We fit out data halls and switch rooms with heavy raised floors, and need a height-adjustable floor pedestal to stand at each grid crossing.
It is bolted to the slab, carries the floor stringers on its head, and also serves as a post for cable brackets.

1. Volume: 20,000 a year over all heights. This request is for the 635 mm height; others follow in 50 mm steps and should reuse the tooling.
2. Height: stringer underside 635 mm above the slab, adjustable at least 25 mm up and down, each head set within 0.5 mm of level. It must not creep under traffic.
3. Stringers: 41 mm strut with 4.5 mm outer corner radii, crossing at right angles. M10 x 30 bolts go in from below, one on each arm, on an 87 mm circle.
4. Load: 12 kN down, shared by the four stringer bolts, with a factor of 1.5 against yield. Also 4 kN at one stringer bolt alone, with no permanent set.
5. Slab: four M10 anchors on a 110 mm square. In plan the post stays within a 180 mm square, also while it is being levelled.
6. Cable brackets: these use our stock M10 channel nuts for 22 mm slots, on two opposite sides, over at least 300 mm of height. The other two sides take M10 bolts at 50 mm spacing.
7. Repair: a damaged post must be exchanged with hand tools, leaving the anchors alone. Stringers can be propped up by 10 mm at most.
8. Environment: indoors, with occasional condensation. The post is part of the floor's earth bond, so its joints must conduct without scraping.
9. Mass: 7 kg at most; one fitter places dozens in a shift.
10. Price: aim for 16 euros ex works, tooling paid separately.

The designer's answer:

**1. What the loads amount to**

Shared equally, 12 kN puts 3 kN on each stringer bolt, 43.5 mm from the head's centre. The harder case is 4 kN on one bolt: 4,000 x 43.5 = 174 N m of bending in whatever carries the head. The program lists loads of 15 kN and 4.5 kN, for reserve; I judge the post below at the brief's figures.

**2. A column that is its own bracket rail**

A plain tube would carry the load, but needs rails added on two sides for the channel nuts. Two lipped channels back to back give both 22 mm slots directly. Each is 41 x 41 x 2.5 mm, so the column is 82 x 41 mm and 550 mm long.

Holes of 11 mm run at 50 mm pitch, starting 25 mm from the end. A column cut in any 50 mm step therefore keeps the same pattern at both ends, and other heights need no new tools.

The price aim decides the process. A column has 66 holes, too many to drill, so they are punched in galvanised DX51D strip before it is roll formed. The coating also leaves zinc between the two webs, where a plating bath would not reach.

**3. Where the adjusting screw goes**

A central screw would meet the two webs, which would have to be cut away at the top. I put it over one channel, 20.5 mm off centre, so that it sinks into the hollow.

The offset costs 12,000 x 20.5 = 246 N m. At a row of holes the column has about 508 mm² and a section modulus of 7,700 mm³, so the stress is 24 + 32 = 56 MPa. That is low even for soft strip.

**4. Levelling by turning the head**

Head and stud turn together in a fixed M20 x 2.5 nut. The head fits the grid every quarter turn, or 0.63 mm, so each can be set within 0.31 mm. A lock nut then clamps the stud, and the bolted stringers stop the head turning.

- M20: 174 N m on the 16.9 mm thread root gives 365 MPa, plus 18 MPa direct, against 660 MPa for class 8.8. M16 would reach about 740 MPa and yield.
- Travel: the head's underside runs from 37 to 97 mm above the cap. At 37 mm an M10 x 30 bolt, 36.4 mm long with its head, still goes in from below.
- Length: the stud is 130 mm. At full height its tip is 9 mm below the nut and shows in the top side hole.

**5. A thin head on a wide collar**

The head is a 120 mm octagon of 6 mm S355. Its four corners rise 4 mm on 45° ramps and leave crossed beds for the stringers.

The stud has a 42 mm collar, with a 4 mm weld round its rim. From the bolt to the weld toe is then 18.5 mm. Letting the load spread at 45° from the 11 mm hole gives 48 mm of working width:

- 4 kN: 74 N m / 288 mm³ = 257 MPa, against 355.
- 3 kN: 193 MPa, a factor of 1.8.
- A 5 mm plate would reach 370 MPa under 4 kN.
- Welded straight to the shank, the plate would have a lever of 29.5 mm and a width of only 28 mm: about 700 MPa.

**6. The cap puts the load on the walls**

The cap is 6 mm S355, with a projection weld nut beneath it. A 42 mm hardened washer under the lock nut reaches past the inner faces of the channel's sides and web, 18 mm from the stud's axis, so the load goes down into the walls. A tab turned down over one slot stops the cap against the lips.

**7. A foot that lets the post out sideways**

Welding the column to the base is cheapest, but exchanging it would mean undoing the anchors. A closed sleeve 100 mm deep would need a 100 mm lift, and the stringers allow 10 mm. So the shoe is a U, open at the back.

Two M10 tie rods pass through the shoe and both webs and pinch the legs onto the column. At 25 N m each pulls about 25 / (0.2 x 0.010) = 12.5 kN. I estimate that 5 kN of the upper rod's pull closes the 0.5 mm of play on each side.

The base is 150 mm square. The 4 kN case acts at most 64 mm from its centre, inside the 75 mm edge. Base and shoe are 6 mm S235, the same gauge as cap and head. In 8 mm these four plates would gain about 0.9 kg and use up the 7 kg allowed.

**8. Making the pieces**

- Base plate: pierced and blanked in one stroke. Its 11 mm holes are wider than its thickness.
- Shoe: progressive die, with an inside radius equal to the thickness.
- Channel: punched, rolled and cut off, with holes clear of the bends.
- Cap: progressive die, with reliefs beside the bend. The nut's seat is drilled after bending, because it lies 4 mm from the bend.
- Head plate: blanked, formed, then trimmed and pierced, so that forming does not pull the holes.
- Stud: cold headed from 23MnB4 wire, thread rolled, hardened and tempered; zinc plated once it is welded to the head.
- Bought: weld nut, lock nut, washer, tie rods and flange nuts.

**9. Putting it together**

1. Weld the shoe to the base, outside only, since the column stands inside.
2. Spot weld the channels between their web holes.
3. Projection weld the nut to the cap, and weld the stud's collar to the head.
4. Zinc plate foot, cap and head.
5. Weld the cap to the column and zinc paint the seam.
6. Slide the column into the shoe, fit the rods and tighten their nuts.
7. Run the lock nut up the stud, lay the washer on the cap, screw in the head, set the level and lock.

**10. Check against the brief**

1. Volume and family: met. Only the column's cut length changes.
2. Height: met, 605 to 665 mm, set within 0.31 mm. Creep under traffic: to be tested.
3. Stringers: met. The beds leave about 1.6 mm of play a side.
4. Load: at 12 kN, stud, head plate and column have more than 1.5 by hand calculation; the cap and the whole post are to be tested. At 4 kN on one bolt, stud and head plate stay below yield, and the column sees 4,000 x 64 = 256 N m, hardly more than at 12 kN; cap, foot and the collar's weld are to be tested.
5. Slab and plan: met, 163 x 150 mm with the head turning.
6. Brackets: met, with 450 mm of free slot on one side and at least 363 mm on the tab side, where the stud at its lowest setting blocks channel nuts for 43 mm below the tab.
7. Repair: met for everything above the foot, which stays on its anchors. With the stringers unbolted and propped 5 mm up, two nuts come off, the rods are drawn and the column slides out. A damaged foot can't be exchanged without undoing the anchors; the buyer must be asked whether that is allowed.
8. Condensation and earth bond: to be tested. Bolted faces are zinc, without paint, but the channels' cut ends and hole edges are bare steel.
9. Mass: met, 6.2 kg.
10. Price: not costed. Rolled strip, one plate gauge and standard fasteners serve it.

**Trade-offs and open points**

- The anchor square sits 20.5 mm off the grid crossing, so the drilling template must carry that offset.
- Nothing stops the head screwing right out. The fitter must watch for the tip in the top side hole. A head left on its last threads could tip under the floor. This hazard stays open: the stud needs a stop that keeps it in the weld nut, and the model has none yet.
- Levelling again means unbolting that head's stringers.
- Towards the shoe's open back, only the rods and their pinch resist tipping. There 4 kN on one bolt acts 43.5 - 20.5 = 23 mm outside the column's foot and leaves them 92 N m. Whether the pinch holds that without slipping must be worked out before release; if not, the shoe needs a removable stop at the back.
- Welding softens the hardened collar's rim, so the weld must be proved on first articles.
- The head's raised corners only locate the stringers and must not carry the floor.
- The tie rods leave room only for short bolts in the shoe's front holes. Beside the stud there are only 18 - 10 = 8 mm, too little for an M10 nut of 8.4 mm: its channel loses the top row at every setting, and the second row when the head is low. The seven rows between stay free, over 300 mm.

design.py (build123d, millimetres) builds the pieces and their assembly, and ends with product, the parts list, where each made piece names the folder of its shop programs. Its other words: bodies: what moves as one, the first standing still; joins: how the copies of a body hold; joints: a tree, each at 0 in the pose drawn; after: joints that move first; holds_by: the pair that keeps a setting, or hand, or load; stops: copies that meet at the end of a range; order: each copy with the way it comes from, and how far; show: about six seconds of the product at work; stands: false if it is held, hung or bolted down; mounted: what a wall, door or bench holds; comes_out: pulls right out; carries: the load of its use; yearly: how many are made in a year; spec: the ratings, loads, sizes and flows of such a product; tools: tool points with their payload.

FILE: design.py
from math import radians, tan

from build123d import *


# Channel: 41 x 41 strut, whose 22 slot takes M10 channel nuts
STRUT, WALL, SLOT = 41, 2.5, 22
STRUT_BEND = 2
LIP_DEPTH = 8
HOLE_D, HOLE_PITCH, ROWS = 11, 50, 11  # clearance for M10, in both sides and in the web
COLUMN_H = ROWS * HOLE_PITCH
ROW_Z = [(row + 0.5) * HOLE_PITCH for row in range(ROWS)]

# Base plate, shoe and cap share one gauge
PLATE = 6

# Base plate: four M10 anchors
BASE, BASE_CORNER, ANCHOR_PITCH = 150, 3, 110

# Shoe: a U round the two lowest rows of holes
# Two tie rods pin the column through its webs and pinch the legs onto its lips
SHOE_H, SHOE_DEPTH, SHOE_BEND = 100, 50, 6
SHOE_PLAY = 0.5  # a side; the legs' free rear corners close it with 5 kN of the upper rod's 12
SHOE_X, SHOE_Y = STRUT + SHOE_PLAY + PLATE, STRUT / 2 + SHOE_PLAY + PLATE
BOLT_Z = ROW_Z[:2]

# Cap: its tab hangs over the slot, its ends measured from the cap's top
CAP_CORNER, CAP_BEND = 3, 4.8
TAB_SHOULDER, TAB_DROP, TAB_CORNER = 12, 50, 2
NECK_W, RELIEF_W, RELIEF_DEPTH = 18, 6, 6.5  # the neck bends inside the slot, and its root rests on the lips
STUD_HOLE = 23  # centres the weld nut by its pilot

# Stud: ISO metric M20, class 8.8, over the middle of one channel
STUD_D, STUD_PITCH, STUD_X = 20, 2.5, STRUT / 2
STUD_OUT = 57
STUD_MID = 67  # at mid travel; at the lowest an M10 x 30 bolt still enters the head from below
TRAVEL = 30  # each way
STUD_L, STUD_CHAMFER = 130, 2  # the tip marks full height in the top side hole, 9 below the weld nut
STUD_BLANK = 18.2  # rolls to class 6e, which leaves room for the zinc
STUD_PLAIN = 4  # run-out under the collar
COLLAR_D, COLLAR_RIM, COLLAR_H = 42, 5, 7
COLLAR_ROOT, COLLAR_EDGE = 2, 0.5
THREAD_L = STUD_L - COLLAR_H - STUD_PLAIN

# Head plate: crossed beds for 41 strut stringers, M10 bolts on an 87 circle
HEAD, HEAD_CUT, HEAD_PCD = 120, 30, 87
HEAD_T = 6
BED_W, PAD_RISE, PAD_CORNER = 39, 4, 8
RAMP_ANGLE, RAMP_BEND = 45, 3  # ramps rounded to half a thickness inside

# Bought parts
ROD_D, ROD_PITCH, ROD_L, ROD_CHAMFER = 10, 1.5, 125, 0.6  # DIN 976 M10, class 8.8
SHOE_NUT_FLATS, SHOE_NUT_H = 15, 10  # DIN 6923 M10
FLANGE_D, FLANGE_RIM, FLANGE_H = 21.8, 1.5, 3
NUT_FLATS, NUT_H = 30, 18  # ISO 4032 M20
PILOT_D, PILOT_H = 22.8, 2  # of the weld nut
WASHER_D, WASHER_BORE, WASHER_T, WASHER_EDGE = 42, 22, 4, 2.5  # ASTM F436M M20

COLUMN_TOP = PLATE + COLUMN_H
CAP_TOP = COLUMN_TOP + PLATE
HEAD_Z = CAP_TOP + STUD_OUT
ON_FLOOR = (Align.CENTER, Align.CENTER, Align.MIN)


def make_base_plate():
    with BuildPart() as plate:
        with BuildSketch():
            RectangleRounded(BASE, BASE, BASE_CORNER)
            with GridLocations(ANCHOR_PITCH, ANCHOR_PITCH, 2, 2):
                Circle(HOLE_D / 2, mode=Mode.SUBTRACT)
        extrude(amount=PLATE)
    return plate.part


def make_shoe():
    leg, front, back = SHOE_X - PLATE / 2, PLATE / 2 - SHOE_Y, SHOE_DEPTH - SHOE_Y
    with BuildPart() as shoe:
        with BuildSketch():
            with BuildLine():
                FilletPolyline((-leg, back), (-leg, front), (leg, front), (leg, back), radius=SHOE_BEND + PLATE / 2)
            trace(line_width=PLATE)
        extrude(amount=SHOE_H, dir=(0, 0, 1))
        with BuildSketch(Plane.XZ), Locations([(x, z) for x in (-STRUT / 2, STRUT / 2) for z in BOLT_Z]):
            Circle(HOLE_D / 2)
        extrude(amount=SHOE_Y, mode=Mode.SUBTRACT)
        with BuildSketch(Plane.YZ), Locations([(0, z) for z in BOLT_Z]):
            Circle(HOLE_D / 2)
        extrude(amount=SHOE_X, both=True, mode=Mode.SUBTRACT)
    return shoe.part


def make_channel():
    web, face, side, lip = WALL / 2, STRUT - WALL / 2, (STRUT - WALL) / 2, (SLOT + WALL) / 2
    half = [(STRUT - LIP_DEPTH, lip), (face, lip), (face, side), (web, side)]
    with BuildPart() as channel:
        with BuildSketch():
            with BuildLine():
                FilletPolyline(*half, *[(x, -y) for x, y in reversed(half)], radius=STRUT_BEND + WALL / 2)
            trace(line_width=WALL)
        extrude(amount=COLUMN_H, dir=(0, 0, 1))
        with BuildSketch(Plane.XZ), Locations([(STRUT / 2, z) for z in ROW_Z]):
            Circle(HOLE_D / 2)
        extrude(amount=STRUT / 2, both=True, mode=Mode.SUBTRACT)
        with BuildSketch(Plane.YZ), Locations([(0, z) for z in ROW_Z]):  # holes in the web
            Circle(HOLE_D / 2)
        extrude(amount=WALL, mode=Mode.SUBTRACT)
    return channel.part


def make_cap():
    root, tab = STRUT - RELIEF_DEPTH, STRUT + PLATE / 2
    with BuildPart() as cap:
        with BuildSketch():
            RectangleRounded(2 * STRUT, STRUT, CAP_CORNER)
            with Locations((STUD_X, 0)):
                Circle(STUD_HOLE / 2, mode=Mode.SUBTRACT)
            with Locations((STRUT, 0)):
                Rectangle(2 * CAP_BEND, NECK_W, mode=Mode.SUBTRACT)
                with GridLocations(0, NECK_W + RELIEF_W, 1, 2):
                    SlotOverall(2 * RELIEF_DEPTH, RELIEF_W, mode=Mode.SUBTRACT)
        extrude(amount=PLATE)
        with BuildSketch(Plane.XZ):  # neck
            with BuildLine():
                FilletPolyline((root, PLATE / 2), (tab, PLATE / 2), (tab, PLATE - TAB_SHOULDER), radius=CAP_BEND + PLATE / 2)
            trace(line_width=PLATE)
        extrude(amount=NECK_W / 2, both=True)
        with BuildSketch(Plane.YZ.offset(STRUT)), Locations((0, PLATE - TAB_DROP)):  # tab
            RectangleRounded(STRUT, TAB_DROP - TAB_SHOULDER, TAB_CORNER, align=(Align.CENTER, Align.MIN))
        extrude(amount=PLATE)
    return cap.part


def head_form(depth):
    """A block whose top is the head's upper face (depth 0) or its lower face (depth HEAD_T)."""
    bed, shift = HEAD_T - depth, depth * tan(radians(RAMP_ANGLE / 2))
    with BuildPart() as form:
        with BuildSketch(Plane.XY.offset(bed)):
            Rectangle(3 * HEAD, 3 * HEAD)
        extrude(amount=-HEAD / 4)
        with BuildSketch(Plane.XY.offset(bed)), GridLocations(BED_W + HEAD, BED_W + HEAD, 2, 2):
            RectangleRounded(HEAD - 2 * shift, HEAD - 2 * shift, PAD_CORNER - shift)
        extrude(amount=PAD_RISE, taper=90 - RAMP_ANGLE)
        fillet(form.edges().group_by(Axis.Z)[-1], RAMP_BEND + HEAD_T - depth)
        fillet(form.faces().filter_by(Plane.XY).sort_by(Axis.Z)[1].inner_wires().edges(), RAMP_BEND + depth)
    return form.part


def make_head_plate():
    upper, lower = head_form(0), head_form(HEAD_T)
    with BuildPart() as head:
        with BuildSketch() as outline:
            Rectangle(HEAD, HEAD)
            chamfer(outline.vertices(), HEAD_CUT)
            with PolarLocations(HEAD_PCD / 2, 4):
                Circle(HOLE_D / 2, mode=Mode.SUBTRACT)
        extrude(amount=HEAD_T + PAD_RISE)
        add(upper, mode=Mode.INTERSECT)
        add(lower, mode=Mode.SUBTRACT)
    return head.part


def stud_profile():
    """Half section of the stud before its thread is rolled."""
    shank, tip, collar = STUD_BLANK / 2, STUD_D / 2 - STUD_CHAMFER, COLLAR_D / 2
    with BuildSketch() as profile:
        Polygon((0, 0), (tip, 0), (shank, shank - tip), (shank, STUD_L - COLLAR_H), (collar, STUD_L - COLLAR_RIM),
                (collar, STUD_L), (0, STUD_L), align=None)
        fillet(profile.vertices().group_by(Axis.Y)[2], COLLAR_ROOT)
        fillet(profile.vertices().group_by(Axis.X)[-1], COLLAR_EDGE)
    return profile.face()


def make_stud():
    with BuildPart() as stud:
        Cylinder(STUD_D / 2, THREAD_L, align=ON_FLOOR)
        chamfer(stud.edges().group_by(Axis.Z)[0], STUD_CHAMFER)
        revolve(Plane.XZ * stud_profile(), axis=Axis.Z)
    return stud.part


def make_nut(d, flats, height, flanged=False, piloted=False):
    with BuildPart() as nut:
        with BuildSketch():
            RegularPolygon(flats / 2, 6, major_radius=False)
        extrude(amount=height)
        with BuildSketch(Plane.XZ):  # 30 degree chamfers
            drop = flats / 2 * tan(radians(30))
            Polygon((0, 0), (flats / 2, 0), (flats, drop), (flats, height - drop), (flats / 2, height), (0, height), align=None)
        revolve(axis=Axis.Z, mode=Mode.INTERSECT)
        if flanged:
            with BuildSketch(Plane.XZ):
                Polygon((0, 0), (FLANGE_D / 2, 0), (FLANGE_D / 2, FLANGE_RIM), (flats / 2, FLANGE_H), (0, FLANGE_H), align=None)
            revolve(axis=Axis.Z)
        if piloted:
            Cylinder(PILOT_D / 2, height + PILOT_H, align=ON_FLOOR)
        Hole(d / 2)
    return nut.part


def make_washer():
    with BuildPart() as washer:
        Cylinder(WASHER_D / 2, WASHER_T, align=ON_FLOOR)
        fillet(washer.edges().group_by(Axis.Z)[-1], WASHER_EDGE)
        Hole(WASHER_BORE / 2)
    return washer.part


def make_tie_rod():
    with BuildPart() as rod:
        Cylinder(ROD_D / 2, ROD_L, align=(Align.CENTER, Align.CENTER, Align.MAX))
        chamfer(rod.edges().filter_by(GeomType.CIRCLE), ROD_CHAMFER)
    return rod.part


if __name__ == "__main__":
    channel, tie_rod = make_channel(), make_tie_rod()
    shoe_nut = make_nut(ROD_D, SHOE_NUT_FLATS, SHOE_NUT_H, flanged=True)
    rod_axes = [Pos(0, 0, PLATE + z) * Rot(0, 90, 0) for z in BOLT_Z]
    assembly = Compound(children=[
        Location() * make_base_plate(),  # Base plate-1
        Pos(0, 0, PLATE) * make_shoe(),  # Shoe-1
        *[Location((0, 0, PLATE), side) * channel for side in (0, 180)],  # Channel
        *[axis * Pos(0, 0, ROD_L / 2) * tie_rod for axis in rod_axes],  # Tie rod
        *[Rot(0, 0, side) * axis * Pos(0, 0, SHOE_X) * shoe_nut for side in (0, 180) for axis in rod_axes],  # Shoe nut
        Pos(0, 0, COLUMN_TOP) * make_cap(),  # Cap-1
        Pos(STUD_X, 0, COLUMN_TOP - NUT_H) * make_nut(STUD_D, NUT_FLATS, NUT_H, piloted=True),  # Weld nut-1
        Pos(STUD_X, 0, CAP_TOP) * make_washer(),  # Washer-1
        Pos(STUD_X, 0, CAP_TOP + WASHER_T) * make_nut(STUD_D, NUT_FLATS, NUT_H),  # Lock nut-1
        Pos(STUD_X, 0, HEAD_Z - STUD_L) * make_stud(),  # Stud-1
        Pos(STUD_X, 0, HEAD_Z) * make_head_plate(),  # Head plate-1
    ])

ZINC, UP, DOWN, BACK = "zinc steel", [0, 0, 1], [0, 0, -1], [0, 1, 0]
STRUCTURAL = "mild steel S235"
STRONG = "structural steel S355"
STRIP = "galvanised steel DX51D"
BOLT_STEEL = "bolt steel 23MnB4"
TURN = 360 / STUD_PITCH  # degrees a millimetre
LOW_TURN, HIGH_TURN = TURN * (STUD_MID - TRAVEL - STUD_OUT), TURN * (STUD_MID + TRAVEL - STUD_OUT)  # the working range
FREE_TURN = TURN * (STUD_OUT - COLLAR_H - STUD_PLAIN - NUT_H - WASHER_T)  # from the lock nut to the end of the thread
OUT_TURN = TURN * STUD_L
WORKING_LOAD = 15000
CASTOR_LOAD = 4500  # on one stringer's bolt alone

product = {
    "name": "Double-channel raised floor pedestal",
    "yearly": 20000,
    "pieces": {
        "Base plate": {"folder": "base_plate", "material": STRUCTURAL, "finish": ZINC},
        "Shoe": {"folder": "shoe", "material": STRUCTURAL, "finish": ZINC},
        "Channel": {"folder": "channel", "material": STRIP, "finish": ZINC},
        "Cap": {"folder": "cap", "material": STRONG, "finish": ZINC},
        "Head plate": {"folder": "head_plate", "material": STRONG, "finish": ZINC},
        "Stud": {"folder": "stud", "material": BOLT_STEEL, "finish": ZINC,
                 "threads": [{"male": True, "d": STUD_D, "pitch": STUD_PITCH, "from": [0, 0, 0], "to": [0, 0, THREAD_L]}]},
        "Weld nut": {"bought": "hexagon projection weld nut M20 with pilot, 30 x 18", "material": "steel", "finish": ZINC, "grams": 66,  # bought bare, plated with the cap
                     "threads": [{"male": False, "d": STUD_D, "pitch": STUD_PITCH, "from": [0, 0, 0], "to": [0, 0, NUT_H + PILOT_H]}]},
        "Lock nut": {"bought": "ISO4032 M20", "finish": ZINC},
        "Washer": {"bought": "hardened washer ASTM F436M M20, 22 x 42 x 4", "material": "steel", "finish": ZINC, "grams": 31},
        "Tie rod": {"bought": f"ROD M{ROD_D}x{ROD_L}", "finish": ZINC},
        "Shoe nut": {"bought": "serrated flange nut DIN 6923 M10", "material": "steel", "finish": ZINC, "grams": 12,
                     "threads": [{"male": False, "d": ROD_D, "pitch": ROD_PITCH, "from": [0, 0, 0], "to": [0, 0, SHOE_NUT_H]}]},
    },
    "bodies": {"post": ["Base plate-1"], "head": ["Head plate-1", "Stud-1"], "lock nut": ["Lock nut-1"]},
    "joins": [  # weld beads are left undrawn
        ["Shoe-1", "Base plate-1", "weld"],  # MAG fillet, outside only: the column stands inside
        ["Channel-1", "Channel-2", "weld"],  # spot welds between the web holes, from end to end
        ["Weld nut-1", "Cap-1", "weld"],  # projection weld under the nut's face: no bead
        ["Cap-1", "Channel-1", "weld"],  # MAG, square seam through both side walls and in the grooves beside the tab; left as welded, zinc painted
        ["Cap-1", "Channel-2", "weld"],  # the same seam
        ["Stud-1", "Head plate-1", "weld"],  # MAG, a 4 fillet round the collar's rim
    ],
    "joints": [
        # Quarter turns bring every head within 0.3 of level, and the locked stud also holds against uplift and rocking.
        # In use the head stays within TRAVEL; past the weld nut it is lifted, not screwed
        {"name": "level", "type": "screw", "on": "post", "moves": "head", "at": [STUD_X, 0, CAP_TOP], "axis": UP, "pitch": STUD_PITCH,
         "range": [-FREE_TURN, OUT_TURN], "after": {"lock": FREE_TURN}, "comes_out": True, "holds_by": ["Lock nut-1", "Washer-1"]},
        # Slackening the nut frees the head; each waits on the other only for room. The thread's end is its upper stop
        {"name": "lock", "type": "screw", "on": "head", "moves": "lock nut", "at": [STUD_X, 0, CAP_TOP], "axis": UP, "pitch": STUD_PITCH,
         "range": [-HIGH_TURN, FREE_TURN], "after": {"level": HIGH_TURN}},
    ],
    "stops": [{"joint": "lock", "at": -HIGH_TURN, "between": ["Lock nut-1", "Washer-1"]},
              {"joint": "level", "at": -FREE_TURN, "between": ["Lock nut-1", "Washer-1"]}],
    "order": [
        {"put": ["Base plate-1"]},
        {"put": ["Shoe-1"], "from": UP, "travel": 20},
        {"group": "column", "steps": [
            {"put": ["Channel-1"]},
            {"put": ["Channel-2"], "from": [-1, 0, 0], "travel": 20},
            {"group": "cap", "steps": [{"put": ["Cap-1"]}, {"put": ["Weld nut-1"], "from": DOWN, "travel": 50}]},
            {"put": ["@cap"], "from": UP, "travel": 60}]},  # plated with its nut beforehand
        {"group": "head", "steps": [
            {"put": ["Head plate-1"]},
            {"put": ["Stud-1"], "from": DOWN, "travel": 20},
            {"put": ["Lock nut-1"], "from": DOWN, "travel": 110}]},  # run on after the head is plated
        {"put": ["@column"], "from": BACK, "travel": 60},
        {"put": ["Tie rod-1", "Tie rod-2"], "from": [1, 0, 0], "travel": ROD_L},
        {"put": ["Shoe nut-1", "Shoe nut-2"], "from": [1, 0, 0], "travel": 30},
        {"put": ["Shoe nut-3", "Shoe nut-4"], "from": [-1, 0, 0], "travel": 30},
        {"put": ["Washer-1"], "from": UP, "travel": 20},
        {"put": ["@head"], "from": UP, "travel": 90},  # screwed in
    ],
    "show": [{"move": {"lock": -LOW_TURN}, "seconds": 1}, {"move": {"level": LOW_TURN}, "seconds": 1},
             {"move": {"level": HIGH_TURN}, "seconds": 2.5}, {"move": {"lock": -HIGH_TURN}, "seconds": 2}],
    "carries": [{"on": ["Head plate-1"], "newtons": WORKING_LOAD}],
    "stands": False,
    "mounted": ["Base plate-1"],  # by four site anchors
    "spec": {
        "size": [BASE / 2 + STUD_X + HEAD / 2, BASE, HEAD_Z + HEAD_T + PAD_RISE],
        "grams": 6200,
        "mates": [["Base plate-1", f"holes {ANCHOR_PITCH}"], ["Head plate-1", f"PCD {HEAD_PCD}"]],
        # With the stringers unbolted and propped and the tie rods drawn, the column slides out of the shoe's open back
        "swap": {"pull": BACK, "grip": "Channel-1", "tools": True, "undo": ["Shoe nut-3", "Shoe nut-4"]},
        "loads": [{"on": "Head plate-1", "newtons": WORKING_LOAD, "way": DOWN, "at": [STUD_X, 0, HEAD_Z + HEAD_T]},
                  {"on": "Head plate-1", "newtons": CASTOR_LOAD, "way": DOWN, "at": [STUD_X + HEAD_PCD / 2, 0, HEAD_Z + HEAD_T]}],
    },
}
